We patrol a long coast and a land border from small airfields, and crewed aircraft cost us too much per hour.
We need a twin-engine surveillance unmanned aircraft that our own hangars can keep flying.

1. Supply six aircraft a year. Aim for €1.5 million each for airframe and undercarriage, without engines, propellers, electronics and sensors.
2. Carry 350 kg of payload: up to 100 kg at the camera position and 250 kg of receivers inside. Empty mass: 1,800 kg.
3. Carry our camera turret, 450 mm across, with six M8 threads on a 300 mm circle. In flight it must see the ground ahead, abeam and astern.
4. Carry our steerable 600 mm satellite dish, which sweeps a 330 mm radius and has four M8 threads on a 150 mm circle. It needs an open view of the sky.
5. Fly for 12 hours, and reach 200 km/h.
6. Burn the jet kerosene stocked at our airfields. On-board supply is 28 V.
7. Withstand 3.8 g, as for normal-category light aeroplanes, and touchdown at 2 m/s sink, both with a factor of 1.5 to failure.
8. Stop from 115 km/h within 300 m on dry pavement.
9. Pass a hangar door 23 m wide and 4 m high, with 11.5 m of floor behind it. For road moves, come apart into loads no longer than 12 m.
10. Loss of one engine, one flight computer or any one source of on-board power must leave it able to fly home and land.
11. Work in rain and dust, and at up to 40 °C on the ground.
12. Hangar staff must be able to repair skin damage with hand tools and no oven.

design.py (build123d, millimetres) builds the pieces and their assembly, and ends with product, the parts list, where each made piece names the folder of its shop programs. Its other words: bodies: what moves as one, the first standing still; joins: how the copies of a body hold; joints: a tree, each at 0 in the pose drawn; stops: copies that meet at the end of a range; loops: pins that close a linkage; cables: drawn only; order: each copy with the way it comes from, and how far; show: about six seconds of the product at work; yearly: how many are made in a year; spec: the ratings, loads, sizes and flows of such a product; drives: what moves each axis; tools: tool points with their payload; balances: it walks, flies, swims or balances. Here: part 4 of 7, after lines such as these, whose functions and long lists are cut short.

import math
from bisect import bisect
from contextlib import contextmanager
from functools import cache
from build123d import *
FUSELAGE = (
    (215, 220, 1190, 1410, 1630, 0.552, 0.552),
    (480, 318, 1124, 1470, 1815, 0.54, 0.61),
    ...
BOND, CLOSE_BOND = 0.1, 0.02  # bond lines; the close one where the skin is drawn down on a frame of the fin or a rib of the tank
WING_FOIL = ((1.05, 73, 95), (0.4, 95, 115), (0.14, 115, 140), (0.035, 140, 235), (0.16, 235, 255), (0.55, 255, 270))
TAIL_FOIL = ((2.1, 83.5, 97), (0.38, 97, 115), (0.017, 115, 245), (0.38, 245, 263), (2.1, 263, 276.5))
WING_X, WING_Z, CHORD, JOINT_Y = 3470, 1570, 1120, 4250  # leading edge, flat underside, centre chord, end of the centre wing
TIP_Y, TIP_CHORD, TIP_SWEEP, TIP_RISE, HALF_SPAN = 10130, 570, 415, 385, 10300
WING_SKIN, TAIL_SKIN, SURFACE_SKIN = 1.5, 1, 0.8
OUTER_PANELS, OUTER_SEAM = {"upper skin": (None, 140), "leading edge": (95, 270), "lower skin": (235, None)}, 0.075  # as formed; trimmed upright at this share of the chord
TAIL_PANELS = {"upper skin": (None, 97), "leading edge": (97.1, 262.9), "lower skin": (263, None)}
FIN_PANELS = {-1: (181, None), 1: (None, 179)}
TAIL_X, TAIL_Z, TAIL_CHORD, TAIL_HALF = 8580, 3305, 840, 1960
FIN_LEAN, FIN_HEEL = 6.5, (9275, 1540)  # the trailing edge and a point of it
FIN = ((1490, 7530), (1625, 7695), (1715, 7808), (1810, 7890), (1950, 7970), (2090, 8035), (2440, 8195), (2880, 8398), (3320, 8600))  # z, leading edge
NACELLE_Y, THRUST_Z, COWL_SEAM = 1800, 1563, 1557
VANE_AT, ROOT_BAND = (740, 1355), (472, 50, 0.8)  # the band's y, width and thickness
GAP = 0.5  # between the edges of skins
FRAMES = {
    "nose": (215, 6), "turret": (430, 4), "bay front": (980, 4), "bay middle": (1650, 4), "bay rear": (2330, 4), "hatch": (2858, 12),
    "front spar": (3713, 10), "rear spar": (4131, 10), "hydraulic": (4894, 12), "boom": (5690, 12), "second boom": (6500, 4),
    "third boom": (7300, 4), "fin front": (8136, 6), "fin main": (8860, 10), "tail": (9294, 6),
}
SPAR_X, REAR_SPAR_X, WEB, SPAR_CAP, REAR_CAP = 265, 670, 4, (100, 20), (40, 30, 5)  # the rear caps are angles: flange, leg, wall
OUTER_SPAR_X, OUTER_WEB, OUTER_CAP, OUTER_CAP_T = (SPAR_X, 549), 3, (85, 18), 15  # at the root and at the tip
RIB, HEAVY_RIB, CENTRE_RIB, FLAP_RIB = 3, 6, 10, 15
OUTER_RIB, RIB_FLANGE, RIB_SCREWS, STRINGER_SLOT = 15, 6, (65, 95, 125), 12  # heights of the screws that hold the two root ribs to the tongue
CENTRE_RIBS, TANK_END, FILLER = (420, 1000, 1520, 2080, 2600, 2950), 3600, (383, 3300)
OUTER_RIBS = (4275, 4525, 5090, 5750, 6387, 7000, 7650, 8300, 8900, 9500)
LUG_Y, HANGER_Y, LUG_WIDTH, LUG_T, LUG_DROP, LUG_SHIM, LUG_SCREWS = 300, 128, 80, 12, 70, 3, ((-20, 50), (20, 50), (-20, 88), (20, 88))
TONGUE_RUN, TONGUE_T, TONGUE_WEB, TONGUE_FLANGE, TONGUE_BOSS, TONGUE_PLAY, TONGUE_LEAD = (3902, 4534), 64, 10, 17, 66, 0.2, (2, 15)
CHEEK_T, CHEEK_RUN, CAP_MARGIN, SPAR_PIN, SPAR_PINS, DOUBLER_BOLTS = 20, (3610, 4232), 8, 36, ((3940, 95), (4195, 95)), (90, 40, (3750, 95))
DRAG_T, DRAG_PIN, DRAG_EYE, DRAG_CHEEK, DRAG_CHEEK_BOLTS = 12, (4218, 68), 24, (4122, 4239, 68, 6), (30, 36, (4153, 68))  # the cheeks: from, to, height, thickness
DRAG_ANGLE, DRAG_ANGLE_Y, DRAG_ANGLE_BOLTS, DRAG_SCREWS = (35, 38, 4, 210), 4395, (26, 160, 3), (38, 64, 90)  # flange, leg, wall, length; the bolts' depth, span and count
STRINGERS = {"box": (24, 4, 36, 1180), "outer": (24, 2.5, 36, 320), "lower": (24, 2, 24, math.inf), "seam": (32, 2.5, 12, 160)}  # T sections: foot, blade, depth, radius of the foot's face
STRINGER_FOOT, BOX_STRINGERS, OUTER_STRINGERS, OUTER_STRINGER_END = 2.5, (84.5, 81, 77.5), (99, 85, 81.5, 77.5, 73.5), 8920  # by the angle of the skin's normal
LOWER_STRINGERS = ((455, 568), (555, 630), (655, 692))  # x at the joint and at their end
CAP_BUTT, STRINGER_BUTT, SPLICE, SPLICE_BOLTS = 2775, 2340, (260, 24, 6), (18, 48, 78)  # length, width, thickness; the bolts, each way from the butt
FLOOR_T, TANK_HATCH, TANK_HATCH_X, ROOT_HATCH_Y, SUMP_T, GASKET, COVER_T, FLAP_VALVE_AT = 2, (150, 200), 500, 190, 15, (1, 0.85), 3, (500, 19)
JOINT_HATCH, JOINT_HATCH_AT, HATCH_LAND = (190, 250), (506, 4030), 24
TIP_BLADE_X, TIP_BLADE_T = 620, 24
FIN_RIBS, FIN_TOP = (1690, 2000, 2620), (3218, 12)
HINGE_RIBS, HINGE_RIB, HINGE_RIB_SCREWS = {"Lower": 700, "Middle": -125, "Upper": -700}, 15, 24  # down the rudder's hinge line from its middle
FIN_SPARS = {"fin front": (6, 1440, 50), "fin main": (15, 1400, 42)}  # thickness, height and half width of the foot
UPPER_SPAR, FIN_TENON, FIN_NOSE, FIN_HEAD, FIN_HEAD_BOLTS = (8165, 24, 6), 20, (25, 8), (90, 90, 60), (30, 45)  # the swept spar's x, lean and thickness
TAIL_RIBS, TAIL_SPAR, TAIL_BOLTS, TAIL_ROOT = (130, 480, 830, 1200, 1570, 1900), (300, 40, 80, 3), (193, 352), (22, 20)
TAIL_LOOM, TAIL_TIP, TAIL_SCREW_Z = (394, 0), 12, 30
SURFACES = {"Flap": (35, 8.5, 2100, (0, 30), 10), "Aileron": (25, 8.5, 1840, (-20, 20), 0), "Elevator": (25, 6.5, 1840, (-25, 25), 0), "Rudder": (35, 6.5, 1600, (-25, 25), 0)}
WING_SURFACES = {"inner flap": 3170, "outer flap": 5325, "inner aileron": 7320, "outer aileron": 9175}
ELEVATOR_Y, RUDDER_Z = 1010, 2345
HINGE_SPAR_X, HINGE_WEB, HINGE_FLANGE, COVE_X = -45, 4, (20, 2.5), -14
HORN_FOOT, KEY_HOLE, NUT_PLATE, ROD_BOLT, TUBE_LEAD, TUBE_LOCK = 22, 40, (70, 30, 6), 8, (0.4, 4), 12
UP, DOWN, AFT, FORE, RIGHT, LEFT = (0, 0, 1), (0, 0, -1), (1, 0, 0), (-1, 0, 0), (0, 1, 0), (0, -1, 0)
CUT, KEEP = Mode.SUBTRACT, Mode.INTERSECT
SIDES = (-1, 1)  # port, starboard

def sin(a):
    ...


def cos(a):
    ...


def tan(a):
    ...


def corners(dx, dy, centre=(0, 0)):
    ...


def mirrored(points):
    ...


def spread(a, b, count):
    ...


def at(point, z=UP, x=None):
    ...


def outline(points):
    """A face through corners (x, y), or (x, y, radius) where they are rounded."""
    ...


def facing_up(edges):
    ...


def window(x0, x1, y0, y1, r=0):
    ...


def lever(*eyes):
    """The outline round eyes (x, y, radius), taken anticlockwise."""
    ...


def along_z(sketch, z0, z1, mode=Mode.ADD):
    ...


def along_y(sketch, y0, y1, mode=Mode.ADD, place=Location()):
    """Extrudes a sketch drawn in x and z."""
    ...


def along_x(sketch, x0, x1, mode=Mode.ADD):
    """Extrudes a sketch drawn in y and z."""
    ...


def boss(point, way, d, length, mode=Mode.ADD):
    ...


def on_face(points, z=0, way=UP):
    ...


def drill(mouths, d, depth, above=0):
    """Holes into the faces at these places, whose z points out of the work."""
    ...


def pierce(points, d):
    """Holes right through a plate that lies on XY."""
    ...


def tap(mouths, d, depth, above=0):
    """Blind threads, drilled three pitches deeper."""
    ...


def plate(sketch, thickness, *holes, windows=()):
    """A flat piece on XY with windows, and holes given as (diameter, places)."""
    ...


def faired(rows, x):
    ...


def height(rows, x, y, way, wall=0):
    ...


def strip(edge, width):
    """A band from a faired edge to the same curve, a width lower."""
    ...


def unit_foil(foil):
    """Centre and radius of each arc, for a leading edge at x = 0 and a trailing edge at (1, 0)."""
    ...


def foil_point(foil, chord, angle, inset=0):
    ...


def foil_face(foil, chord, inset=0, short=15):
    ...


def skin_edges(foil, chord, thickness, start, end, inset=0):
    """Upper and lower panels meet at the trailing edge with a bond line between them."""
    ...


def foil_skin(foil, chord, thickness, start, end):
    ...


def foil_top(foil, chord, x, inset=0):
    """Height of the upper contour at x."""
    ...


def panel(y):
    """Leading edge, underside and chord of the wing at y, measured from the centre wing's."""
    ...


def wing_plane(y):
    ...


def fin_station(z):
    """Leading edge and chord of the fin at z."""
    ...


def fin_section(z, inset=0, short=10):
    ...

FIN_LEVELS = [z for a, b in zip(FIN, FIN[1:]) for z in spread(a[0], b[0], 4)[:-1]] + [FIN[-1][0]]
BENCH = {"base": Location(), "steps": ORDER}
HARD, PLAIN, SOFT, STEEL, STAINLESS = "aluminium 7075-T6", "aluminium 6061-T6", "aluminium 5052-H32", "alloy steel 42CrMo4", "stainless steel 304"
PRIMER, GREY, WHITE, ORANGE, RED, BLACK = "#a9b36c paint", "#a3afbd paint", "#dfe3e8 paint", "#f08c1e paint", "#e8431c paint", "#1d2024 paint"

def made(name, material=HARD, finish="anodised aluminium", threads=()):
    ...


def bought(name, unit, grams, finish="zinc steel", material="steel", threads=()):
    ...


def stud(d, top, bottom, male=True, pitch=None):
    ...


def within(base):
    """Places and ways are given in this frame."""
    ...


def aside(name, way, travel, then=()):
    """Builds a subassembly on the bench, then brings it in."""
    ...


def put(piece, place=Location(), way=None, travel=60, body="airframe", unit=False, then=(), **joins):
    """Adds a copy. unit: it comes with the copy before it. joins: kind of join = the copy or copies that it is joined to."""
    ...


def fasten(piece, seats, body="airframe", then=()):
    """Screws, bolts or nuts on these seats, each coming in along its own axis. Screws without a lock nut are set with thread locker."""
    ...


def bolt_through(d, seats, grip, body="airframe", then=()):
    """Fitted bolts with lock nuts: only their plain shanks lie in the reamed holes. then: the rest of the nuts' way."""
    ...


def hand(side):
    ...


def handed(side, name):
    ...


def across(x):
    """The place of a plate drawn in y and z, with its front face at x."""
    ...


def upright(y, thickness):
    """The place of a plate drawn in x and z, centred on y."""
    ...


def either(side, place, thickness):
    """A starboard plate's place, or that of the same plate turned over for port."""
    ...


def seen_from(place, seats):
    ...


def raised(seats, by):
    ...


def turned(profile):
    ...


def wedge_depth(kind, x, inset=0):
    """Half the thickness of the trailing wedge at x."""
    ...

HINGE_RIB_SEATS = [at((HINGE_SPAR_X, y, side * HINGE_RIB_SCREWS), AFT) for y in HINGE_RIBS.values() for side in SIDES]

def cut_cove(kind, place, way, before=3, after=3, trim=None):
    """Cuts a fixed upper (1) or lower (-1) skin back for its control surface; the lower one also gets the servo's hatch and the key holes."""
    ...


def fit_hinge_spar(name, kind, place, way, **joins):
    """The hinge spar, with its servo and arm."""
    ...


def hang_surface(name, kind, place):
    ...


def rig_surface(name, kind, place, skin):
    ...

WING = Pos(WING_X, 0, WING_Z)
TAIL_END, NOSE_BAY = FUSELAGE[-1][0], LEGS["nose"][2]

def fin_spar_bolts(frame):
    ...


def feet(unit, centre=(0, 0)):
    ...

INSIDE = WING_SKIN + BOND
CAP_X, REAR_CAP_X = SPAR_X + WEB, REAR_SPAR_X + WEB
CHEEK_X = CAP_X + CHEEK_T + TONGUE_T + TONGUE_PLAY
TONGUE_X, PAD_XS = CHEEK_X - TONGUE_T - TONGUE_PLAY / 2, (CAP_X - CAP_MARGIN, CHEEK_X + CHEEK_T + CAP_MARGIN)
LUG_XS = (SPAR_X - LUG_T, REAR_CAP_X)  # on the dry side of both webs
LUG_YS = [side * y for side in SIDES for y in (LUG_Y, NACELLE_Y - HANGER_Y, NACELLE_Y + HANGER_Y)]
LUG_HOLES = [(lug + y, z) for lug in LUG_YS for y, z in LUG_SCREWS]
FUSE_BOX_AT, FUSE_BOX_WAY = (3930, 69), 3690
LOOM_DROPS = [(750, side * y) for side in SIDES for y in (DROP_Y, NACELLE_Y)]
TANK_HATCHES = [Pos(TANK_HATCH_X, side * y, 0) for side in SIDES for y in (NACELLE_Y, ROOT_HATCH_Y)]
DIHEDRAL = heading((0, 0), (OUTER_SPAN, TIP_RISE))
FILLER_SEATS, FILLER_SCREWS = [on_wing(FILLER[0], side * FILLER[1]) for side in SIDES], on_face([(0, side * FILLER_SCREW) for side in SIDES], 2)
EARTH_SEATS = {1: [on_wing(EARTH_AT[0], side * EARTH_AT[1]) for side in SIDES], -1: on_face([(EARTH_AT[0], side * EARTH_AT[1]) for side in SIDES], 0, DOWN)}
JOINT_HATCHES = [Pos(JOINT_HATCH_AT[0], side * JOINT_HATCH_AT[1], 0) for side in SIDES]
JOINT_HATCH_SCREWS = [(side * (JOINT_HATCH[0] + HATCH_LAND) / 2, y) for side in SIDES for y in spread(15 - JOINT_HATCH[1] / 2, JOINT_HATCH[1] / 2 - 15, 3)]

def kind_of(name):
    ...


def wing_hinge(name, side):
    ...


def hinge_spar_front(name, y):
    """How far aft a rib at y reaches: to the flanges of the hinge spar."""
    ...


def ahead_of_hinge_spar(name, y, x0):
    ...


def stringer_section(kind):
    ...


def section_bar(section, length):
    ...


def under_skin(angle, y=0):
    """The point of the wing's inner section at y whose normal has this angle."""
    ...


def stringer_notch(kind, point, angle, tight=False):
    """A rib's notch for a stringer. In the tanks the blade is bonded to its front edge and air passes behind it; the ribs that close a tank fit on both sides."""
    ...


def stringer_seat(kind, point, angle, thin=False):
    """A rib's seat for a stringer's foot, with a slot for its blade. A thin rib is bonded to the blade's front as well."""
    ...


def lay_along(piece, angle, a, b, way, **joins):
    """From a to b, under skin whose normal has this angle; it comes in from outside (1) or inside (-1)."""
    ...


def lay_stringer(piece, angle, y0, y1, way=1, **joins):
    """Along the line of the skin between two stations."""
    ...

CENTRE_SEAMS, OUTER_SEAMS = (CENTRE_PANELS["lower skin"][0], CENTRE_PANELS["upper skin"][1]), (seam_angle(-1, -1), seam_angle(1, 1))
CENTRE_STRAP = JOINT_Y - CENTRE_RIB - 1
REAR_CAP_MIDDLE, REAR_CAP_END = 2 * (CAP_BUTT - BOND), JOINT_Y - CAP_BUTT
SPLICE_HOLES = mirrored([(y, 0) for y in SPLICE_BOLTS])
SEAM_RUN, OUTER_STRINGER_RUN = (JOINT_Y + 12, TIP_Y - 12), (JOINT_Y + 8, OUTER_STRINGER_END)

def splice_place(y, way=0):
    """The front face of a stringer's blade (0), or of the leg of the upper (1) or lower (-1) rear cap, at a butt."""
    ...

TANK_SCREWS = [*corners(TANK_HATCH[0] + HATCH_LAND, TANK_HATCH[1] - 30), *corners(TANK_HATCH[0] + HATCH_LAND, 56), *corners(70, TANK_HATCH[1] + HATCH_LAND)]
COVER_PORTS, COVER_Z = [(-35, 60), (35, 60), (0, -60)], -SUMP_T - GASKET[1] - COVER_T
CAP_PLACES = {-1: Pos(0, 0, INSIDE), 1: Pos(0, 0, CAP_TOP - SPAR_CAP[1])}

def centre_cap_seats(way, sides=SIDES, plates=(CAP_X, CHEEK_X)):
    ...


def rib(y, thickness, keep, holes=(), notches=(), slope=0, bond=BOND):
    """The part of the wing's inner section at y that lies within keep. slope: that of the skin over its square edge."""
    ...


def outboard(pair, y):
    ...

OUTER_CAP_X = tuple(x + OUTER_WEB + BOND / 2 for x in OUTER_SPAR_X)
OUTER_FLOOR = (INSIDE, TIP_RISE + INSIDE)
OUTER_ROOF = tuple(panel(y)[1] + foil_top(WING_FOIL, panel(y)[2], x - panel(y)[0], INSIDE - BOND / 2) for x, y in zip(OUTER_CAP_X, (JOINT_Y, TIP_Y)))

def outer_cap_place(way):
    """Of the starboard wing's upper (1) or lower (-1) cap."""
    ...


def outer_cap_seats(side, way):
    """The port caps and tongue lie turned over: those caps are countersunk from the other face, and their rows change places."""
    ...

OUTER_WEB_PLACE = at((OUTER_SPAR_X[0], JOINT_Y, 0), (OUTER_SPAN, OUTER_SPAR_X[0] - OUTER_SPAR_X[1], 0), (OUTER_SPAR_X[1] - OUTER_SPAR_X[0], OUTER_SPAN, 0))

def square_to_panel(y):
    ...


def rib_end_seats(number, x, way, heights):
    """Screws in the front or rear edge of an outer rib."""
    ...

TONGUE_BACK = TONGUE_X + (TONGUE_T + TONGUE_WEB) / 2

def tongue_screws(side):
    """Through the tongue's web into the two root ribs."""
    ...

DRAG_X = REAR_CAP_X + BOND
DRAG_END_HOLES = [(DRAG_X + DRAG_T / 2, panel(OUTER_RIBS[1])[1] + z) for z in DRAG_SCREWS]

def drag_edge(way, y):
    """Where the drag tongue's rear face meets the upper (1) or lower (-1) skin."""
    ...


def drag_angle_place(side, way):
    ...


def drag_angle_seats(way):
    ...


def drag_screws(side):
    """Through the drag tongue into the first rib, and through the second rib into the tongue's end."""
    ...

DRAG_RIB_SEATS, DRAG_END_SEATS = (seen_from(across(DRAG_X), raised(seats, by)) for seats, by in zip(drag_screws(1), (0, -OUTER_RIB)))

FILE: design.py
@made("Drag tongue")
def make_drag_tongue():
    """A stub rear spar. It is screwed to the two root ribs, which take its 8 kN of twist, and bolted to an angle on each skin."""
    root, end, (pin, z) = JOINT_Y + 2, OUTER_RIBS[1], DRAG_PIN
    on_rib = [(square_to_panel(end) * Pos(0, v, OUTER_RIB)).position for v in (0, 300)]
    shape = outline([(pin - DRAG_EYE, z - 40, 20), (root, z - 40), drag_edge(-1, root), drag_edge(-1, end), drag_edge(1, end), drag_edge(1, root), (root, z + 40), (pin - DRAG_EYE, z + 40, 20)])
    with BuildPart() as tongue:
        add(plate(shape, DRAG_T, (12, [DRAG_PIN]), (44, [(y, panel(y)[1] + z) for y in (4355, 4435)])))
        along_z(outline([*((p.Y, p.Z) for p in on_rib), (end + 20, 300), (end + 20, 0)]), 0, DRAG_T, CUT)
        drill(seen_from(across(DRAG_X), [drag_angle_place(1, way) * seat for way in SIDES for seat in drag_angle_seats(way)]), 8, DRAG_ANGLE[2] + DRAG_T)
        drill(DRAG_RIB_SEATS, 8.5, DRAG_T)
        tap(DRAG_END_SEATS, 6, 18)
    return tongue.part


def drag_fork_plate(end, thickness, *holes):
    start, _, high, _ = DRAG_CHEEK
    return plate(window(start, end, DRAG_PIN[1] - high / 2, DRAG_PIN[1] + high / 2, 8), thickness, (8, corners(*DRAG_CHEEK_BOLTS)), *holes)


@made("Drag cheek")
def make_drag_cheek():
    """Two, with a packer, make the end of the rear web a fork, in which a fitted bolt holds the drag tongue in double shear."""
    return drag_fork_plate(DRAG_CHEEK[1], DRAG_CHEEK[3], (12, [DRAG_PIN]))


@made("Drag packer")
def make_drag_packer():
    return drag_fork_plate(DRAG_PIN[0] - DRAG_EYE - 4, DRAG_T)


def outer_loom(y):
    nose, rise, chord = panel(y)
    return nose + 0.37 * chord, rise + 0.075 * chord


def under_lower_stringer(run, y):
    return Vector(run[0] + (run[1] - run[0]) * (y - JOINT_Y) / (OUTER_STRINGER_END - JOINT_Y), outboard(OUTER_FLOOR, y) - BOND / 2)


def rib_roof(y):
    """A rib stands square to the panel, where the section is a little lower than an upright one, and tapers over the rib's width."""
    return Pos(0, -panel(y)[2] / 5500 - OUTER_RIB / 200)


def outer_rib_blank(number):
    """Bears on the skins with 15 mm of land; the stringers' feet are let in, and bonded to it."""
    y = OUTER_RIBS[number - 1]
    nose, rise, chord = panel(y)
    floor, roof = outboard(OUTER_FLOOR, y) + OUTER_CAP_T + BOND, outboard(OUTER_ROOF, y) - OUTER_CAP_T - GAP
    steps = [(outboard(OUTER_CAP_X, y) + outboard(OUTER_CAP, y) + 2 * GAP, 0)] + [(CHEEK_X + GAP, TONGUE_FLANGE + 8)] * (number < 3)
    notches = [window(0, back, *heights) for back, more in steps for heights in ((-5, floor + more), (roof - more, 900))]
    notches += [window(DRAG_X, CHORD, -5, 900)] * (number == 1)
    if y < OUTER_STRINGER_END:
        notches += [rib_roof(y) * stringer_seat("outer", under_skin(angle, y), angle) for angle in OUTER_STRINGERS[1:]]
        notches += [stringer_seat("lower", under_lower_stringer(run, y), 270) for run in LOWER_STRINGERS]
    front = TONGUE_BACK if number < 3 else outboard(OUTER_CAP_X, y + OUTER_RIB / 2)
    keep = ahead_of_hinge_spar("outer flap" if number < 6 else "inner aileron", y, front) & rib_roof(y) * Pos(nose, rise) * foil_face(WING_FOIL, chord, INSIDE)
    return rib(y, OUTER_RIB, keep, [(*outer_loom(y), 24)], notches)


def root_rib_threads(number):
    return rib_end_seats(number, TONGUE_BACK, FORE, RIB_SCREWS) + rib_end_seats(number, DRAG_X, AFT, DRAG_SCREWS) * (number == 1)


def root_rib(number):
    """Screwed to both tongues, between which it carries the wing's twist."""
    rise = panel(OUTER_RIBS[number - 1])[1]
    with BuildPart() as web:
        add(outer_rib_blank(number))
        for x, z, d in [(500, 80, 80), (600, 66, 64), (750, 54, 70)][:number + 1]:
            pierce([(x, rise + z)], d)
        if number == 2:
            pierce(DRAG_END_HOLES, 6.6)
        tap(root_rib_threads(number), 8, 21)
    return web.part


def outer_rib(number):
    """Milled out to a thin web, with a flange all round."""
    y = OUTER_RIBS[number - 1]
    nose, rise, chord = panel(y)
    front, back = outboard(OUTER_CAP_X, y) + RIB_FLANGE, hinge_spar_front("outer flap" if number < 6 else "inner aileron", y)[0][0] - RIB_FLANGE
    cap, floor = front + outboard(OUTER_CAP, y), rise + INSIDE + RIB_FLANGE
    low, high = floor + OUTER_CAP_T, outboard(OUTER_ROOF, y) - OUTER_CAP_T - RIB_FLANGE
    roof = [(x, rise + foil_top(WING_FOIL, chord, x - nose, INSIDE + RIB_FLANGE)) for x in spread(back, cap + 15, 6)]
    with BuildPart() as web:
        add(outer_rib_blank(number))
        along_z(outline([(*corner, 8) for corner in ((front, low), (cap, low), (cap + 15, floor), (back, floor), *roof, (cap, high), (front, high))]), RIB, OUTER_RIB, CUT)
    return web.part


def outer_nose_rib(number):
    y = OUTER_RIBS[number - 1]
    nose, rise, chord = panel(y)
    notches = [stringer_notch("seam", under_skin(angle, y), angle) for angle in OUTER_SEAMS]
    notches += [stringer_seat("outer", under_skin(angle, y), angle, True) for angle in OUTER_STRINGERS[:1] if y < OUTER_STRINGER_END]
    return rib(y, RIB, window(-5, outboard(OUTER_SPAR_X, y - RIB / 2), -5, 900), [(nose + 0.14 * chord, rise + 0.06 * chord, round(0.07 * chord))], notches, tan(DIHEDRAL))


@made("Outer rib 1")
def make_outer_rib_1():
    return root_rib(1)


@made("Outer nose rib 1")
def make_outer_nose_rib_1():
    return outer_nose_rib(1)


@made("Outer rib 2")
def make_outer_rib_2():
    return root_rib(2)


@made("Outer nose rib 2")
def make_outer_nose_rib_2():
    return outer_nose_rib(2)


@made("Outer rib 3")
def make_outer_rib_3():
    return outer_rib(3)


@made("Outer nose rib 3")
def make_outer_nose_rib_3():
    return outer_nose_rib(3)


@made("Outer rib 4")
def make_outer_rib_4():
    return outer_rib(4)


@made("Outer nose rib 4")
def make_outer_nose_rib_4():
    return outer_nose_rib(4)


@made("Outer rib 5")
def make_outer_rib_5():
    return outer_rib(5)


@made("Outer nose rib 5")
def make_outer_nose_rib_5():
    return outer_nose_rib(5)


@made("Outer rib 6")
def make_outer_rib_6():
    return outer_rib(6)


@made("Outer nose rib 6")
def make_outer_nose_rib_6():
    return outer_nose_rib(6)


@made("Outer rib 7")
def make_outer_rib_7():
    return outer_rib(7)


@made("Outer nose rib 7")
def make_outer_nose_rib_7():
    return outer_nose_rib(7)


@made("Outer rib 8")
def make_outer_rib_8():
    return outer_rib(8)


@made("Outer nose rib 8")
def make_outer_nose_rib_8():
    return outer_nose_rib(8)


@made("Outer rib 9")
def make_outer_rib_9():
    return outer_rib(9)


@made("Outer nose rib 9")
def make_outer_nose_rib_9():
    return outer_nose_rib(9)


@made("Outer rib 10")
def make_outer_rib_10():
    return outer_rib(10)


@made("Outer nose rib 10")
def make_outer_nose_rib_10():
    return outer_nose_rib(10)


@made("Tip rib")
def make_tip_rib():
    y = TIP_Y - HEAVY_RIB / 2
    return rib(y, HEAVY_RIB, window(0, 2000, 0, 900), [(*outer_loom(y), 24)], slope=0.6 * tan(DIHEDRAL))


def outer_skin_section(chord, start, end):
    seam, tail = OUTER_SEAM * chord, (skin_edges(WING_FOIL, chord, WING_SKIN, None, None, WING_SKIN)[0] @ 0).X - BOND
    return foil_skin(WING_FOIL, chord, WING_SKIN, start, end) & window(*((-5, seam - GAP) if start and end else (seam, tail)), -5, 300)


def outer_skin(side, start, end):
    with BuildPart() as skin:
        loft([wing_plane(side * y) * outer_skin_section(panel(y)[2], start, end) for y in (JOINT_Y + GAP, TIP_Y - GAP)], ruled=True)
        if not (start and end):
            for name, margins in (("outer flap", (60, 8)), ("inner aileron", (30, 20)), ("outer aileron", (20, 4))):
                cut_cove(kind_of(name), wing_hinge(name, side), 1 if end else -1, *margins[::side], UP)
    return skin.part


@made("Port upper skin", PLAIN, GREY)
def make_port_upper_skin():
    return outer_skin(-1, *OUTER_PANELS["upper skin"])


@made("Port leading edge", PLAIN, ORANGE)
def make_port_leading_edge():
    return outer_skin(-1, *OUTER_PANELS["leading edge"])


@made("Port lower skin", PLAIN, GREY)
def make_port_lower_skin():
    return outer_skin(-1, *OUTER_PANELS["lower skin"])


@made("Starboard upper skin", PLAIN, GREY)
def make_starboard_upper_skin():
    return outer_skin(1, *OUTER_PANELS["upper skin"])


@made("Starboard leading edge", PLAIN, ORANGE)
def make_starboard_leading_edge():
    return outer_skin(1, *OUTER_PANELS["leading edge"])


@made("Starboard lower skin", PLAIN, GREY)
def make_starboard_lower_skin():
    return outer_skin(1, *OUTER_PANELS["lower skin"])


TIP_END = HALF_SPAN - TIP_BLADE_T
TIP_SPLIT, TIP_MID = TIP_SWEEP + 320, TIP_RISE + 32


def tip_fairing(side, x0, x1):
    """Half of the tip, which is longer than the printer's bed; split."""
    ends = ((TIP_Y, 0, TIP_CHORD), (TIP_Y + 80, 28, TIP_CHORD - 36), (TIP_END, 95, TIP_CHORD - 120))
    with BuildPart() as fairing:
        for wall, mode in ((0, Mode.ADD), (4, CUT)):
            loft([Plane((TIP_SWEEP + x, side * (y - wall * (y == TIP_END)), TIP_RISE), x_dir=AFT, z_dir=LEFT) * foil_face(WING_FOIL, chord, wall, 12 + 8 * wall) for y, x, chord in ends], mode=mode)
        along_z(window(x0, x1, -HALF_SPAN, HALF_SPAN), 0, 900, KEEP)
        if x0 < TIP_BLADE_X:
            drill([at((TIP_BLADE_X, side * TIP_END, TIP_MID), (0, side, 0))], 12.5, 6)
    return fairing.part


@made("Port tip nose", "PA12", GREY)
def make_port_tip_nose():
    return tip_fairing(-1, 0, TIP_SPLIT)


@made("Starboard tip nose", "PA12", GREY)
def make_starboard_tip_nose():
    return tip_fairing(1, 0, TIP_SPLIT)


@made("Port tip tail", "PA12", GREY)
def make_port_tip_tail():
    return tip_fairing(-1, TIP_SPLIT, 2000)


@made("Starboard tip tail", "PA12", GREY)
def make_starboard_tip_tail():
    return tip_fairing(1, TIP_SPLIT, 2000)


@bought("Tip aerial", "wing-tip dipole blade aerial with navigation light 28 V 0.5 A", 650, "#20262e paint", "glass laminate", stud(12, 0, -22))
def make_tip_aerial():
    with BuildPart() as aerial:
        along_y(lever((-75, TIP_BLADE_T / 2, TIP_BLADE_T / 2), (75, TIP_BLADE_T / 2, TIP_BLADE_T / 2)), -145, 145)
        boss((-75, 0, TIP_BLADE_T / 2), FORE, 20, 55)
        boss((0, 0, 0), DOWN, 12, 22)
    return aerial.part


def fit_cap_bolts(seats, piece="Cap bolt"):
    for k, seat in enumerate(seats):
        put(piece, seat, Plane(seat).z_dir, 50, unit=k > 0)


def fit_splice(place, between, front, back):
    """A plate on each side of a butt. between: the thickness that they clamp; front, back: what each is bonded to."""
    way = Plane(place).z_dir
    put("Splice plate", place, way, 20, glue=front)
    put("Splice plate", place * Pos(0, 0, -between - SPLICE[2]), -way, 20, glue=back)
    bolt_through(8, [place * seat for seat in on_face(SPLICE_HOLES, SPLICE[2])], between + 2 * SPLICE[2])


def fit_drag_fork(side, web):
    thick, gap = DRAG_CHEEK[3], DRAG_T + 2 * BOND
    put("Drag cheek", either(side, across(REAR_SPAR_X - thick), thick), FORE, glue=web)
    packer = put("Drag packer", either(side, across(DRAG_X), DRAG_T), AFT, glue=web)
    cheek = put("Drag cheek", either(side, across(REAR_CAP_X + gap), thick), AFT, glue=packer)
    bolt_through(8, [at((REAR_SPAR_X - thick, side * y, z), FORE) for y, z in corners(*DRAG_CHEEK_BOLTS)], 2 * thick + WEB + gap)
    put("Drag anchor nut", at((REAR_CAP_X + gap + thick, side * DRAG_PIN[0], DRAG_PIN[1]), AFT), AFT, glue=cheek)


def pin_outer_wing(side):
    """Three fitted bolts, put in through the joint's hatch."""
    pins = [(f"Fitted bolt {SPAR_PIN}x{2 * CHEEK_T + TONGUE_T + WEB}", CHEEK_X + CHEEK_T, 1, point) for point in SPAR_PINS]
    for piece, x, way, (y, z) in [*pins, (f"Fitted bolt 12x{2 * DRAG_CHEEK[3] + DRAG_T + WEB}", REAR_SPAR_X - DRAG_CHEEK[3], -1, DRAG_PIN)]:
        fasten(piece, [at((x, side * y, z), (way, 0, 0))], then=[(50, 0, -30) if way > 0 else (-100, 0, 0), (0, side * (JOINT_HATCH_AT[1] - y), 0), (0, 0, -200)])


def hang_on_lugs(half, more=0):
    """Bolts two frames to the wing's lugs at y = +-half. The front lugs lie on their frame, the rear ones on shims that are peeled to fit. more: what else the bolts grip."""
    for x, shim in zip(LUG_XS, (LUG_T, -LUG_SHIM)):
        seats = [at((WING_X + x, side * half, WING_Z - LUG_DROP), AFT) for side in SIDES]
        for seat in raised(seats, shim):
            put("Lug shim", seat, DOWN, 65)
        bolt_through(16, raised(seats, max(LUG_T, shim + LUG_SHIM)), LUG_T + LUG_SHIM + FRAMES["front spar"][1] + more)


def fit_tank_hatch(name, lower, fittings):
    """A cover with a shut-off valve and two more fittings, of which the second lets the water out."""
    put("Tank hatch frame", Pos(0, 0, -SUMP_T), DOWN, glue=lower)
    with aside(name, DOWN, 180), within(Pos(0, 0, COVER_Z)):
        put("Tank cover")
        put("Tank gasket", Pos(0, 0, COVER_T), UP)
        put("Fuel valve", Pos(*COVER_PORTS[0]), DOWN, 30)
        fasten("Lock nut M16", [Pos(*COVER_PORTS[0], COVER_T)])
        for piece, point in zip(fittings, COVER_PORTS[1:]):
            put(piece, Pos(*point, COVER_T), UP, 50)
        fasten("Lock nut M16", on_face(COVER_PORTS[1:], 0, DOWN), then=[(0, 0, -20)])
    fasten("Button screw M5x12", on_face(TANK_SCREWS, COVER_Z, DOWN))


def pour(piece, on):
    bed = put(piece, glue=on)
    BENCH["steps"][-1]["in_place"] = "poured"
    return bed


def build_outer_wing(side):
    names = [(f"{hand(side)} {name}", kind_of(name), wing_hinge(name, side)) for name in list(WING_SURFACES)[1:]]
    with aside(f"{hand(side)} outer wing", (0, side, 0), JOINT_Y - TONGUE_RUN[0] + 30):
        lower = put(handed(side, "lower skin"))
        places = {way: either(side, outer_cap_place(way), OUTER_CAP_T) for way in SIDES}
        seam_run = [side * y for y in SEAM_RUN]
        straps = [lay_stringer("Outer seam strap", OUTER_SEAMS[0], *seam_run, -1, glue=lower)]
        runs = [[Vector(under_lower_stringer(run, y).X, side * y, under_lower_stringer(run, y).Y) for y in OUTER_STRINGER_RUN] for run in LOWER_STRINGERS]
        floor = [lower] + [lay_along("Lower stringer", 270, *run, -1, glue=lower) for run in runs]
        with aside(f"{hand(side)} outer spar", UP, 250):
            cap = put("Port outer lower cap" if side < 0 else "Outer lower cap", places[-1], glue=lower)
            tongue = put("Spar tongue", either(side, across(TONGUE_X), TONGUE_T), UP, 250, glue=cap)
            roof = put("Port outer upper cap" if side < 0 else "Outer upper cap", places[1], UP, glue=tongue)
            for way in SIDES:
                seats = [places[way] * seat for seat in outer_cap_seats(side, way)]
                fit_cap_bolts(seats, "Tongue bolt")
                grip = (OUTER_CAP_T + BOND + TONGUE_FLANGE) * Plane(outer_cap_place(way)).z_dir.Z
                for row, out in enumerate(SIDES[::side]):
                    fasten("Lock nut M10", [seat * at((0, 0, -grip), DOWN) for seat in seats[row::2]], then=[(60 * out, 0, 0)])
            ribs = [put(f"Outer rib {k}", square_to_panel(side * y), AFT, 100, glue=[*floor, tongue]) for k, y in enumerate(OUTER_RIBS[:2], 1)]
            fasten("Screw M8x25", tongue_screws(side))
            web = put("Outer spar web", either(side, OUTER_WEB_PLACE, OUTER_WEB), FORE, glue=[cap, roof])
            stub = put("Drag tongue", either(side, across(DRAG_X), DRAG_T), AFT, 200, glue=[lower, *ribs])
            for piece, seats in zip(("Screw M8x30", "Screw M6x30"), drag_screws(side)):
                fasten(piece, seats)
            put("Lower drag angle", drag_angle_place(side, -1), AFT, glue=[stub, lower])
            angle = put("Upper drag angle", drag_angle_place(side, 1), AFT, glue=stub)
            bolt_through(8, [drag_angle_place(side, way) * seat for way in SIDES for seat in drag_angle_seats(way)], DRAG_ANGLE[2] + DRAG_T)
            ribs += [put(f"Outer rib {k}", square_to_panel(side * y), AFT, 100, glue=[cap, *(floor if y < OUTER_STRINGER_END else [lower])]) for k, y in enumerate(OUTER_RIBS[2:], 3)]
        noses = [put(f"Outer nose rib {k}", upright(side * y, RIB), UP, 220, glue=web) for k, y in enumerate(OUTER_RIBS, 1)]
        tip = put("Tip rib", upright(side * (TIP_Y - HEAVY_RIB / 2), HEAVY_RIB), UP, 120, glue=web)
        spars = [fit_hinge_spar(*surface, Plane(surface[2]).z_dir, glue=lower) for surface in names]
        for surface in names:
            hang_surface(*surface)
            rig_surface(*surface, lower)
        stringers = [lay_stringer("Outer stringer", a, *(side * y for y in OUTER_STRINGER_RUN), glue=(noses if a > 90 else ribs)[:-1]) for a in OUTER_STRINGERS]
        straps.append(lay_stringer("Outer seam strap", OUTER_SEAMS[1], *seam_run))
        bed = pour(handed(side, "cap bedding"), roof)
        put(handed(side, "upper skin"), way=UP, travel=220, glue=[*ribs, *spars, roof, bed, angle, *stringers, straps[1]])
        put(handed(side, "leading edge"), way=FORE, travel=120, glue=noses + straps)
        with aside(f"{hand(side)} tip", (0, side, 0), 40):
            nose = put(handed(side, "tip nose"), glue=tip)
            seat = at((TIP_BLADE_X, side * TIP_END, TIP_MID), (0, side, 0), AFT)
            put("Tip aerial", seat, (0, side, 0), 30)
            fasten("Lock nut M12", [seat * at((0, 0, -4), DOWN)])
        put(handed(side, "tip tail"), way=(0, side, 0), travel=160, glue=[tip, nose])


def fit_earth_sockets(way):
    for seat in EARTH_SEATS[way]:
        put("Earth socket", seat, Plane(seat).z_dir, 30)
    fasten("Lock nut M10", [seat * at((0, 0, -WING_SKIN - 0.03 * (way > 0)), DOWN) for seat in EARTH_SEATS[way]])

def build_wing():
    """Returns the lower skin, the upper cap, and what else the upper skin of the centre wing is bonded to."""
    both = lambda ys: [side * y for side in SIDES for y in ys]
    collectors = CENTRE_RIBS[2:4]
    with within(WING), aside("wing", UP, 200):
        lower = put("Centre lower skin")
        for point in LOOM_DROPS:
            put("Wing grommet", Pos(*point), DOWN, 10, snap=lower)
        for place in JOINT_HATCHES:
            put("Joint hatch frame", place * Pos(0, 0, WING_SKIN), UP, glue=lower)
        fit_earth_sockets(-1)
        floor = put("Tank floor", Pos(0, 0, INSIDE), UP, glue=lower)
        with aside("front spar", UP, 200):
            cap = put("Lower spar cap", CAP_PLACES[-1], glue=lower)
            cheeks = [put("Joint cheek", either(side, across(CHEEK_X), CHEEK_T), UP, glue=cap) for side in SIDES]
            doublers = [put("Joint doubler", either(side, across(CAP_X), CHEEK_T), UP, glue=cap) for side in SIDES]
            roof = put("Upper spar cap", CAP_PLACES[1], UP, glue=cheeks + doublers)
            for way in SIDES:
                fit_cap_bolts([CAP_PLACES[way] * seat for seat in centre_cap_seats(way)])
            front = put("Front spar web", across(SPAR_X), FORE, glue=[cap, roof, *doublers])
            bolt_through(10, [at((SPAR_X, y, z), FORE) for y, z in mirrored(corners(*DOUBLER_BOLTS))], WEB + CHEEK_T)
            for y, z in mirrored(SPAR_PINS):
                put("Anchor nut", at((SPAR_X, y, z), FORE), FORE, glue=front)
        ribs, stations = [], []
        for piece, ys in (("Tank rib", both([y for y in CENTRE_RIBS if y not in collectors])), ("Collector rib", both(collectors)), ("Tank divider", [0]), ("Tank end rib", both([TANK_END]))):
            stations += ys
            for y in ys:
                ribs.append(put(piece, upright(y, CENTRE_RIB), AFT, 120, glue=[front, floor if abs(y) < TANK_END else lower], then=[(0, 0, 200)]))
                if piece == "Collector rib":
                    way = math.copysign(1, math.copysign(NACELLE_Y, y) - y)
                    put("Flap valve", at((FLAP_VALVE_AT[0], y + way * CENTRE_RIB / 2, FLAP_VALVE_AT[1]), (0, way, 0)), (0, way, 0), 20, glue=ribs[-1])
        ends = [put("Joint rib", upright(y, CENTRE_RIB), AFT, 120, glue=lower) for y in both([JOINT_Y - CENTRE_RIB / 2])]
        with aside("rear spar", AFT, 44, [(0, 0, 200)]):
            rear = put("Rear spar web", across(REAR_SPAR_X), glue=ribs + ends)
            lengths = [("", Location())] + [(" end", Pos(0, y, 0)) for y in both([CAP_BUTT + REAR_CAP_END / 2])]
            caps = [put("Rear spar cap" + end, place, FORE, glue=[rear, lower]) for end, place in lengths]
            lands = [put("Rear upper cap" + end, place, FORE, glue=rear) for end, place in lengths]
            for k, side in enumerate(SIDES, 1):
                for way, bars in zip(SIDES, (caps, lands)):
                    fit_splice(splice_place(side * CAP_BUTT, way), REAR_CAP[2] + WEB, [bars[0], bars[k]], rear)
                fit_drag_fork(side, rear)
                with within(at((REAR_SPAR_X, side * FUSE_BOX_AT[0], FUSE_BOX_AT[1]), FORE, (0, side, 0))):
                    put("Wing fuse box", way=UP)
                    fasten("Screw M5x16", on_face(feet("Wing fuse box"), -WEB, DOWN))
        for x, face, way in zip(LUG_XS, (0, LUG_T), (FORE, AFT)):
            for y in LUG_YS:
                put("Wing lug", Pos(0, y, 0) * across(x), UP, 320)
            bolt_through(12, [at((x + face, y, z), way) for y, z in LUG_HOLES], LUG_T + WEB, then=[(-100 * way[0], 0, 0), (0, 0, 250)])
        for k, angle in enumerate(BOX_STRINGERS, 1):
            with aside(f"box stringer {k}", (cos(angle), 0, sin(angle)), 60):
                middle = lay_stringer("Box stringer", angle, -STRINGER_BUTT, STRINGER_BUTT, glue=[r for r, y in zip(ribs, stations) if abs(y) < STRINGER_BUTT])
                for side in SIDES:
                    lands.append(lay_stringer("Box stringer end", angle, side * STRINGER_BUTT, side * CENTRE_STRAP, glue=[r for r, y in zip(ribs, stations) if side * y > STRINGER_BUTT]))
                    butt = Pos(under_skin(angle).X, 0, under_skin(angle).Y) * Rot(0, 90 - angle, 0) * splice_place(side * STRINGER_BUTT)
                    fit_splice(butt, STRINGERS["box"][1], [middle, lands[-1]], [middle, lands[-1]])
            lands.append(middle)
        lands += [put("Trailing rib", upright(y, CENTRE_RIB), UP, 160, glue=[lower, rear]) for y in both(CENTRE_RIBS[:4])]
        lands += [put("Flap bay rib", upright(y, FLAP_RIB), UP, 160, glue=rear) for y in both((*CENTRE_RIBS[4:], TANK_END, DRAG_CHEEK[0] - 10))]
        straps = [lay_stringer("Centre seam strap", CENTRE_SEAMS[0], 0, y, -1, travel=10, then=[(-100, 0, 0)], glue=lower) for y in both([CENTRE_STRAP])]
        noses = [put("Centre nose rib", upright(y, HEAVY_RIB), UP, 200, glue=front) for y in both((*CENTRE_RIBS, TANK_END, JOINT_Y - 10))]
        straps += [lay_stringer("Centre seam strap", CENTRE_SEAMS[1], 0, y) for y in both([CENTRE_STRAP])]
        for side, place in ((side, wing_hinge("inner flap", side)) for side in SIDES):
            lands.append(fit_hinge_spar(f"{hand(side)} inner flap", "Flap", place, Plane(place).z_dir, glue=lower))
        for side in SIDES:
            build_outer_wing(side)
            pin_outer_wing(side)
        for place in JOINT_HATCHES:
            put("Joint hatch cover", place * Pos(0, 0, -WING_SKIN), DOWN)
            fasten("Button screw M5x10", [place * seat for seat in on_face(JOINT_HATCH_SCREWS, -WING_SKIN, DOWN)])
        for k, place in enumerate(TANK_HATCHES):
            with within(place * Rot(0, 0, 180 * (k == 1))):
                fit_tank_hatch(f"tank cover {k + 1}", lower, ("Fuel gauge", "Fuel outlet") if k % 2 else ("Fuel outlet", "Fuel drain"))
        nose = put("Centre leading edge", way=FORE, travel=250, glue=noses + straps)
        for y in both(ROOT_BAND[:1]):
            put("Root band", Pos(0, y, 0), FORE, 250, glue=nose)
    hang_on_lugs(LUG_Y)
    return lower, roof, [*ribs, *ends, *lands, *straps[2:], rear]


def close_wing(lower, cap, ribs):
    with within(WING):
        for side in SIDES:
            surface = f"{hand(side)} inner flap", "Flap", wing_hinge("inner flap", side)
            hang_surface(*surface)
            rig_surface(*surface, lower)
        bed = pour("Cap bedding", cap)
        with aside("tank roof", UP, 250):
            upper = put("Centre upper skin", glue=[bed, *ribs])
            for seat in FILLER_SEATS:
                put("Fuel filler", seat, Plane(seat).z_dir, 30, glue=upper)
            screws = [seat * screw for seat in FILLER_SEATS for screw in FILLER_SCREWS]
            fasten("Button screw M6x16", screws)
            fasten("Lock nut M6", [screw * at((0, 0, -2 - WING_SKIN), DOWN) for screw in screws])
            fit_earth_sockets(1)


# ======== Fin and tailplane
TAILPLANE = Pos(TAIL_X, 0, TAIL_Z)
TAIL_INSIDE = TAIL_SKIN + BOND
RUDDER = at((sum(fin_station(RUDDER_Z)), 0, RUDDER_Z), RIGHT, (cos(FIN_LEAN), 0, -sin(FIN_LEAN))) * Pos(-SURFACES["Rudder"][0] / sin(SURFACES["Rudder"][1]) + 2, 0, 0)
TAIL_BOLT_POINTS = [(TAIL_X + x, side * (TAIL_ROOT[0] + TAIL_ROOT[1] / 2)) for x in TAIL_BOLTS for side in SIDES]
FIN_LOOM, TAIL_FOOT = 8770, sum(FIN_TOP) - TAIL_Z
TAIL_ROOT_SEATS = [at((x, TAIL_SCREW_Z, TAIL_ROOT[1] / 2), RIGHT) for x in TAIL_BOLTS]
TAIL_SEAMS, TAIL_STRAP = (TAIL_PANELS["lower skin"][0], TAIL_PANELS["upper skin"][1]), 2 * (TAIL_HALF - TAIL_TIP - 1)
MAIN_SPAR_XS = (FRAMES["fin main"][0] - FIN_SPARS["fin main"][0], FRAMES["fin main"][0])
MAIN_SPAR_WAYS = spread(2150, 3050, 7)  # the rudder's loom takes the second, the elevators' the sixth
HEAD_BOLTS = [(side * FIN_HEAD_BOLTS[0], FIN_TOP[0] - FIN_HEAD_BOLTS[1]) for side in SIDES]
UPPER_SPAR_PLACE = at((UPPER_SPAR[0], 0, FIN_RIBS[1] + RIB), (cos(UPPER_SPAR[1]), 0, -sin(UPPER_SPAR[1])), RIGHT)
UPPER_SPAR_RUN = (UPPER_SPAR[2] * tan(UPPER_SPAR[1]), (FIN_TOP[0] - FIN_RIBS[1] - RIB) / cos(UPPER_SPAR[1]))
BEACON_SEAT = Pos(TAIL_SPAR[0], 0, TAIL_SPAR[2] / 2)


def elevator_hinge(side):
    r, half = SURFACES["Elevator"][:2]
    return Pos(TAIL_CHORD - r / sin(half), side * ELEVATOR_Y, 0)


def tail_screw_ways(side):
    """Holes in the upper skin, with rubber plugs, over the screws that hold the tailplane."""
    top = lambda x: foil_top(TAIL_FOIL, TAIL_CHORD, x)
    return [at((x, side * (TAIL_ROOT[0] + TAIL_ROOT[1] / 2), top(x)), (top(x + 0.5) - top(x - 0.5), 0, -1)) for x in TAIL_BOLTS]


def fin_half(point):
    nose, chord = fin_station(point.Z)
    return foil_top(TAIL_FOIL, chord, point.X - nose, TAIL_INSIDE)


def fin_spar_outline(place, thickness, run, foot, tenon):
    """From skin to skin along its run, with a tenon on top. foot: the corners under it, from the top down."""
    edge = [(min(fin_half((place * Pos(0, v, w)).position) for w in (0, thickness)), v) for v in spread(*run, 30)]
    top = [edge[-1], (FIN_TENON, run[1]), (FIN_TENON, run[1] + tenon)]
    flanks = [Edge.make_spline([Vector(side * y, v) for y, v in edge]) for side in SIDES]
    ends = [half + [(-y, v) for y, v in reversed(half)] for half in (top, [edge[0], *foot])]
    return facing_up([*flanks, *(Edge.make_line(a, b) for end in ends for a, b in zip(end, end[1:]))])


def fin_spar(name, top, tenon, *holes):
    x, (thickness, foot, half) = FRAMES[name][0], FIN_SPARS[name]
    deck = round(faired(FUSELAGE, x)[3]) + 12
    shape = fin_spar_outline(across(x - thickness), thickness, (deck + 50, top), [(half, deck), (half, foot)], tenon)
    return plate(shape, thickness, (10, fin_spar_bolts(name)), *holes)


@made("Fin front spar")
def make_fin_front_spar():
    return fin_spar("fin front", FIN_RIBS[1], RIB, (70, [(0, 1790), (0, 1910)]))


def hinge_rib_place(name):
    return RUDDER * upright(HINGE_RIBS[name], HINGE_RIB)


def hinge_rib_feet(name):
    """Where the screws of a hinge rib leave the main spar."""
    hinge = (RUDDER * Pos(0, HINGE_RIBS[name])).position
    return [at((MAIN_SPAR_XS[1], side * HINGE_RIB_SCREWS, hinge.Z + (hinge.X - MAIN_SPAR_XS[1]) * tan(FIN_LEAN)), FORE) for side in SIDES]


@made("Fin main spar")
def make_fin_main_spar():
    """Stands under the tailplane's spar; 3.3 kN of side load and 2.3 kN m of roll bend its foot to 280 MPa."""
    feet = [(seat.position.Y, seat.position.Z) for name in HINGE_RIBS for seat in hinge_rib_feet(name)]
    return fin_spar("fin main", *FIN_TOP, (12, HEAD_BOLTS), (6.6, feet), (56, [(0, z) for z in MAIN_SPAR_WAYS]))


@made("Fin upper spar")
def make_fin_upper_spar():
    """Carries the front spar on along the sweep, and closes the fin's box."""
    low, high = UPPER_SPAR_RUN
    shape = fin_spar_outline(UPPER_SPAR_PLACE, UPPER_SPAR[2], UPPER_SPAR_RUN, [(FIN_TENON, low), (FIN_TENON, low - 8)], 8)
    return plate(shape, UPPER_SPAR[2], (50, [(0, v) for v in spread(low + 100, high - 100, 10)]))


def fin_nose(z):
    """Where the nose strip's corners meet the skins."""
    nose, chord = fin_station(z)
    r = unit_foil(TAIL_FOIL)[2][2] * chord
    return nose + r - math.sqrt((r - TAIL_INSIDE) ** 2 - (FIN_NOSE[1] / 2) ** 2)


@made("Fin nose strip")
def make_fin_nose_strip():
    """Behind the seam of the two skins; drawn in z and x."""
    return plate(strip([(z, fin_nose(z)) for z in spread(FIN_RIBS[0], FIN_TOP[0] - BOND, 60)], -FIN_NOSE[0]), FIN_NOSE[1])


def upper_spar_slot(v0, v1):
    front, back = ((UPPER_SPAR_PLACE * Pos(0, v, w)).position.X for v, w in ((v0, 0), (v1, UPPER_SPAR[2])))
    return front, back


def fin_rib(z, thickness, front, back, *holes, slots=()):
    """slots: from x to x, for the tenons of the spars."""
    shape = fin_section(z + thickness, TAIL_INSIDE, 30) & window(front + BOND, back - BOND, -200, 200)
    return plate(shape, thickness, *holes, windows=[window(x0 - BOND, x1 + BOND, -FIN_TENON - BOND, FIN_TENON + BOND) for x0, x1 in slots])


@made("Fin root rib")
def make_fin_root_rib():
    return fin_rib(FIN_RIBS[0], RIB, FRAMES["fin front"][0], MAIN_SPAR_XS[0], (100, [(8260, 0), (8420, 0), (8580, 0)]), (50, [(FIN_LOOM, 0)]))


@made("Fin lower rib")
def make_fin_lower_rib():
    x, low = FRAMES["fin front"][0], UPPER_SPAR_RUN[0]
    slots = (x - FIN_SPARS["fin front"][0], x), upper_spar_slot(low - 8, low)
    return fin_rib(FIN_RIBS[1], RIB, fin_nose(FIN_RIBS[1] + RIB) + FIN_NOSE[0], MAIN_SPAR_XS[0], (90, [(8280, 0), (8430, 0), (8580, 0)]), (50, [(FIN_LOOM, 0)]), slots=slots)


@made("Fin upper rib")
def make_fin_upper_rib():
    x, lean, thickness = UPPER_SPAR
    return fin_rib(FIN_RIBS[2], RIB, x + (FIN_RIBS[2] - FIN_RIBS[1]) * tan(lean) + thickness / cos(lean), MAIN_SPAR_XS[0], (70, [(8530, 0), (8650, 0)]), (50, [(FIN_LOOM, 0)]))


@made("Fin top rib")
def make_fin_top_rib():
    back, high = (RUDDER * Pos(HINGE_SPAR_X - HINGE_FLANGE[0], 0, 0)).position, UPPER_SPAR_RUN[1]
    holes = (10.5, TAIL_BOLT_POINTS), (26, [(TAIL_X + TAIL_LOOM[0], 0)])
    return fin_rib(*FIN_TOP, 0, back.X + (FIN_TOP[0] - back.Z) * tan(FIN_LEAN), *holes, slots=(MAIN_SPAR_XS, upper_spar_slot(high, high + 8)))


def hinge_rib_threads(name):
    """In its front end, and in its rear end."""
    return seen_from(hinge_rib_place(name), hinge_rib_feet(name)), [at((HINGE_SPAR_X - HINGE_WEB, side * HINGE_RIB_SCREWS, HINGE_RIB / 2), AFT) for side in SIDES]


def hinge_rib_blank(name):
    front, mouth, web = hinge_rib_threads(name)[0][0].position.X - 1, HINGE_SPAR_X - HINGE_FLANGE[0] - GAP, HINGE_SPAR_X - HINGE_WEB
    half = [(x, min(fin_half((hinge_rib_place(name) * Pos(x, 0, w)).position) for w in (0, HINGE_RIB))) for x in spread(front, mouth, 8 if name == "Upper" else 3)]
    half += [(x, wedge_depth("Rudder", x, TAIL_INSIDE + HINGE_FLANGE[1] + BOND)) for x in (mouth, web)]
    return plate(outline(half + [(x, -y) for x, y in reversed(half)]), HINGE_RIB, *[(46, [(x, 0)]) for x in (-108, -168) if x - 40 > front])


def hinge_rib(name):
    """One by each hinge takes the rudder's load from the hinge spar to the main spar; it is screwed to both, and bonded to the skins."""
    feet, tails = hinge_rib_threads(name)
    with BuildPart() as web:
        add(hinge_rib_blank(name))
        split(bisect_by=Plane(feet[0]), keep=Keep.BOTTOM)
        tap(feet + tails, 6, 18)
    return web.part


@made("Lower hinge rib")
def make_lower_hinge_rib():
    return hinge_rib("Lower")


@made("Middle hinge rib")
def make_middle_hinge_rib():
    return hinge_rib("Middle")


@made("Upper hinge rib")
def make_upper_hinge_rib():
    return hinge_rib("Upper")


HEAD_THREADS = on_face([(x - MAIN_SPAR_XS[1], y) for x, y in TAIL_BOLT_POINTS[2:]])
HEAD_BORES = [at((0, y, z - FIN_TOP[0]), FORE) for y, z in HEAD_BOLTS]


@made("Fin head")
def make_fin_head():
    """Two are bolted through the main spar, and take the tailplane's screws."""
    long, wide, high = FIN_HEAD
    with BuildPart() as block:
        along_x(window(-wide / 2, wide / 2, -high, 0), 0, long)
        drill(HEAD_BORES, 12, long)
        tap(HEAD_THREADS, 10, 26)
    return block.part


def fin_root(x):
    """The height at which the fin meets the fuselage."""
    z = faired(FUSELAGE, x)[3]
    for _ in range(4):
        nose, chord = fin_station(z)
        z = height(FUSELAGE, x, max(foil_top(TAIL_FOIL, chord, x - nose, TAIL_SKIN) or 0, 1), 1)
    return z


def fin_skin(side):
    with BuildPart() as skin:
        loft([Pos(fin_station(z)[0], 0, z) * foil_skin(TAIL_FOIL, fin_station(z)[1], TAIL_SKIN, *FIN_PANELS[side]) for z in FIN_LEVELS])
        along_y(strip([(x, fin_root(x) + GAP) for x in spread(FIN[0][1] - 10, TAIL_END, 60)], 300), -200, 200, CUT)
        along_y(Pos(TAIL_X, TAIL_Z) * foil_face(TAIL_FOIL, TAIL_CHORD, -GAP, 0), -200, 200, CUT)
        along_y(window(0, 9900, TAIL_Z - 4, 3500), -200, 200, CUT)
        cut_cove("Rudder", RUDDER, side, 3, 90, RIGHT)
    return skin.part


@made("Port fin skin", SOFT, GREY)
def make_port_fin_skin():
    return fin_skin(-1)


@made("Starboard fin skin", SOFT, GREY)
def make_starboard_fin_skin():
    return fin_skin(1)


def tail_spar_section(inset):
    x, wide, high, _ = TAIL_SPAR
    return window(x - wide / 2 + inset, x + wide / 2 - inset, inset - high / 2, high / 2 - inset, TAIL_SPAR[3] + 1 - inset)


@made("Tailplane spar", finish=PRIMER)
def make_tailplane_spar():
    with BuildPart() as spar:
        along_y(tail_spar_section(0), TAIL_TIP - TAIL_HALF, TAIL_HALF - TAIL_TIP)
        along_y(tail_spar_section(TAIL_SPAR[3]), -TAIL_HALF, TAIL_HALF, CUT)
        drill([BEACON_SEAT], 6.6, TAIL_SPAR[2])
    return spar.part


@made("Tail seam strap", PLAIN, PRIMER)
def make_tail_seam_strap():
    return section_bar(stringer_section("seam"), TAIL_STRAP)


def tail_seam(angle):
    return foil_point(TAIL_FOIL, TAIL_CHORD, angle, TAIL_INSIDE - BOND / 2)


def tail_notches():
    return [stringer_notch("seam", tail_seam(angle), angle) for angle in TAIL_SEAMS]


@made("Tailplane rib")
def make_tailplane_rib():
    shape = foil_face(TAIL_FOIL, TAIL_CHORD, TAIL_INSIDE, 30) & window(-5, elevator_hinge(1).position.X + HINGE_SPAR_X - HINGE_FLANGE[0] - BOND, -90, 90)
    return plate(shape, RIB, (24, [TAIL_LOOM]), (54, [(205, 0), (450, 0)]), (36, [(140, 0)]), windows=[tail_spar_section(-BOND), *tail_notches()])


@made("Tailplane root rib")
def make_tailplane_root_rib():
    with BuildPart() as root:
        extrude(foil_face(TAIL_FOIL, TAIL_CHORD, TAIL_INSIDE, 90), amount=TAIL_ROOT[1])
        along_z(window(TAIL_BOLTS[0] - 20, TAIL_BOLTS[1] + 20, TAIL_FOOT, 0), 0, TAIL_ROOT[1])
        for opening in (tail_spar_section(-BOND), *tail_notches(), *(window(x - 23, x + 23, TAIL_SCREW_Z, 90, 8) for x in TAIL_BOLTS)):
            along_z(opening, 0, TAIL_ROOT[1], CUT)
        pierce([TAIL_LOOM, (600, 0)], 24)
        pierce([(500, 0)], 40)
        drill(TAIL_ROOT_SEATS, 10.5, TAIL_SCREW_Z - TAIL_FOOT)
    return root.part


@made("Tailplane tip", PLAIN, GREY)
def make_tailplane_tip():
    return plate(foil_face(TAIL_FOIL, TAIL_CHORD, 0, 12), TAIL_TIP)


def tailplane_skin(side, name):
    with BuildPart() as skin:
        along_y(foil_skin(TAIL_FOIL, TAIL_CHORD, TAIL_SKIN, *TAIL_PANELS[name]), *sorted((side * GAP / 2, side * (TAIL_HALF - TAIL_TIP - GAP))))
        cut_cove("Elevator", elevator_hinge(side), 1 if name == "upper skin" else -1, *(3, 50)[::side])
        if name == "upper skin":
            drill([BEACON_SEAT], 26, 0, 30)
            drill(tail_screw_ways(side), KEY_HOLE, 4, 4)
        else:
            along_z(window(TAIL_BOLTS[0] - 22, TAIL_LOOM[0] + 16, -sum(TAIL_ROOT) - 1, sum(TAIL_ROOT) + 1), -90, 0, CUT)
    return skin.part


@made("Port tail upper skin", finish=GREY)
def make_port_tail_upper_skin():
    return tailplane_skin(-1, "upper skin")


@made("Starboard tail upper skin", finish=GREY)
def make_starboard_tail_upper_skin():
    return tailplane_skin(1, "upper skin")


@made("Port tail lower skin", finish=GREY)
def make_port_tail_lower_skin():
    return tailplane_skin(-1, "lower skin")


@made("Starboard tail lower skin", finish=GREY)
def make_starboard_tail_lower_skin():
    return tailplane_skin(1, "lower skin")


@made("Tailplane leading edge", SOFT, RED)
def make_tailplane_leading_edge():
    half = TAIL_HALF - TAIL_TIP - GAP
    with BuildPart() as skin:
        along_y(foil_skin(TAIL_FOIL, TAIL_CHORD, TAIL_SKIN, *TAIL_PANELS["leading edge"]), -half, half)
    return skin.part


@bought("Tail aerial", "satellite navigation stub aerial", 200, "#59616b paint", "glass laminate", stud(6, -70, -90))
def make_tail_aerial():
    return turned([(0, -90), (3, -90), (3, 0), (12, 0), (12, 12), (20, 12), (20, 90), (9, 195, 6), (0, 195)])


def build_tail(spars):
    ribs = [put("Fin root rib", Pos(0, 0, FIN_RIBS[0]), RIGHT, 200, glue=spars), put("Fin lower rib", Pos(0, 0, FIN_RIBS[1]), UP, 20, then=[(0, 200, 0)], glue=spars)]
    ribs += [put("Fin upper spar", UPPER_SPAR_PLACE, UP, 20), put("Fin upper rib", Pos(0, 0, FIN_RIBS[2]), RIGHT, 200, glue=spars[1])]
    for x, way in zip(MAIN_SPAR_XS, (FORE, AFT)):
        put("Fin head", at((x, 0, FIN_TOP[0]), UP, way), UP, 80)
    bolt_through(12, [at((MAIN_SPAR_XS[1] + FIN_HEAD[0], y, z), AFT) for y, z in HEAD_BOLTS], 2 * FIN_HEAD[0] + FIN_SPARS["fin main"][0])
    ribs += [put("Fin top rib", Pos(0, 0, FIN_TOP[0]), UP, 80, glue=spars[1]), put("Fin nose strip", at((0, -FIN_NOSE[1] / 2, 0), RIGHT, UP), FORE)]
    with aside("tailplane", UP, 100), within(TAILPLANE):
        spar = put("Tailplane spar")
        inner = {side: [put("Tailplane root rib", upright(side * (TAIL_ROOT[0] + TAIL_ROOT[1] / 2), TAIL_ROOT[1]), (0, side, 0), TAIL_HALF, glue=spar)] for side in SIDES}
        for side in SIDES:
            inner[side] += [put("Tailplane rib", upright(side * y, RIB), (0, side, 0), TAIL_HALF - y, glue=spar) for y in TAIL_RIBS]
        straps = [put("Tail seam strap", Pos(tail_seam(a).X, 0, tail_seam(a).Y) * Rot(0, 90 - a, 0), (cos(a), 0, sin(a))) for a in TAIL_SEAMS]
        elevators = [(f"{hand(side)} elevator", "Elevator", elevator_hinge(side)) for side in SIDES]
        hinge_spars = [fit_hinge_spar(*surface, AFT) for surface in elevators]
        for side, surface, hinge_spar in zip(SIDES, elevators, hinge_spars):
            lower = put(handed(side, "tail lower skin"), way=DOWN, travel=100, glue=[*inner[side], hinge_spar, straps[0]])
            hang_surface(*surface)
            rig_surface(*surface, lower)
            put(handed(side, "tail upper skin"), way=UP, travel=100, glue=[*inner[side], hinge_spar, straps[1]])
        put("Tailplane leading edge", way=FORE, travel=130, glue=inner[-1] + inner[1] + straps)
        for side in SIDES:
            put("Tailplane tip", upright(side * (TAIL_HALF - TAIL_TIP / 2), TAIL_TIP), (0, side, 0), glue=spar)
        put("Tail aerial", BEACON_SEAT, UP, 110)
        fasten("Lock nut M6", [BEACON_SEAT * at((0, 0, -TAIL_SPAR[2]), DOWN)])
    fasten("Screw M10x140", on_face(TAIL_BOLT_POINTS, TAIL_Z + TAIL_SCREW_Z))
    for side in SIDES:
        for seat in tail_screw_ways(side):
            put("Blanking grommet", TAILPLANE * seat, -Plane(seat).z_dir, 10, snap=handed(side, "tail upper skin-1"))
    arms = [put(f"{name} hinge rib", hinge_rib_place(name), AFT, glue=spars[1]) for name in HINGE_RIBS]
    fasten("Screw M6x30", raised([seat for name in HINGE_RIBS for seat in hinge_rib_feet(name)], FIN_SPARS["fin main"][0]))
    ribs += [*arms, fit_hinge_spar("rudder", "Rudder", RUDDER, AFT, glue=arms)]
    fasten("Button screw M6x20", [RUDDER * seat for seat in HINGE_RIB_SEATS])
    hang_surface("rudder", "Rudder", RUDDER)
    skins = [put(handed(side, "fin skin"), way=(0, side, 0), travel=150, then=[(0, side * 300, -100), (-1800, 0, 0)], glue=ribs + spars) for side in SIDES]
    rig_surface("rudder", "Rudder", RUDDER, skins[0])
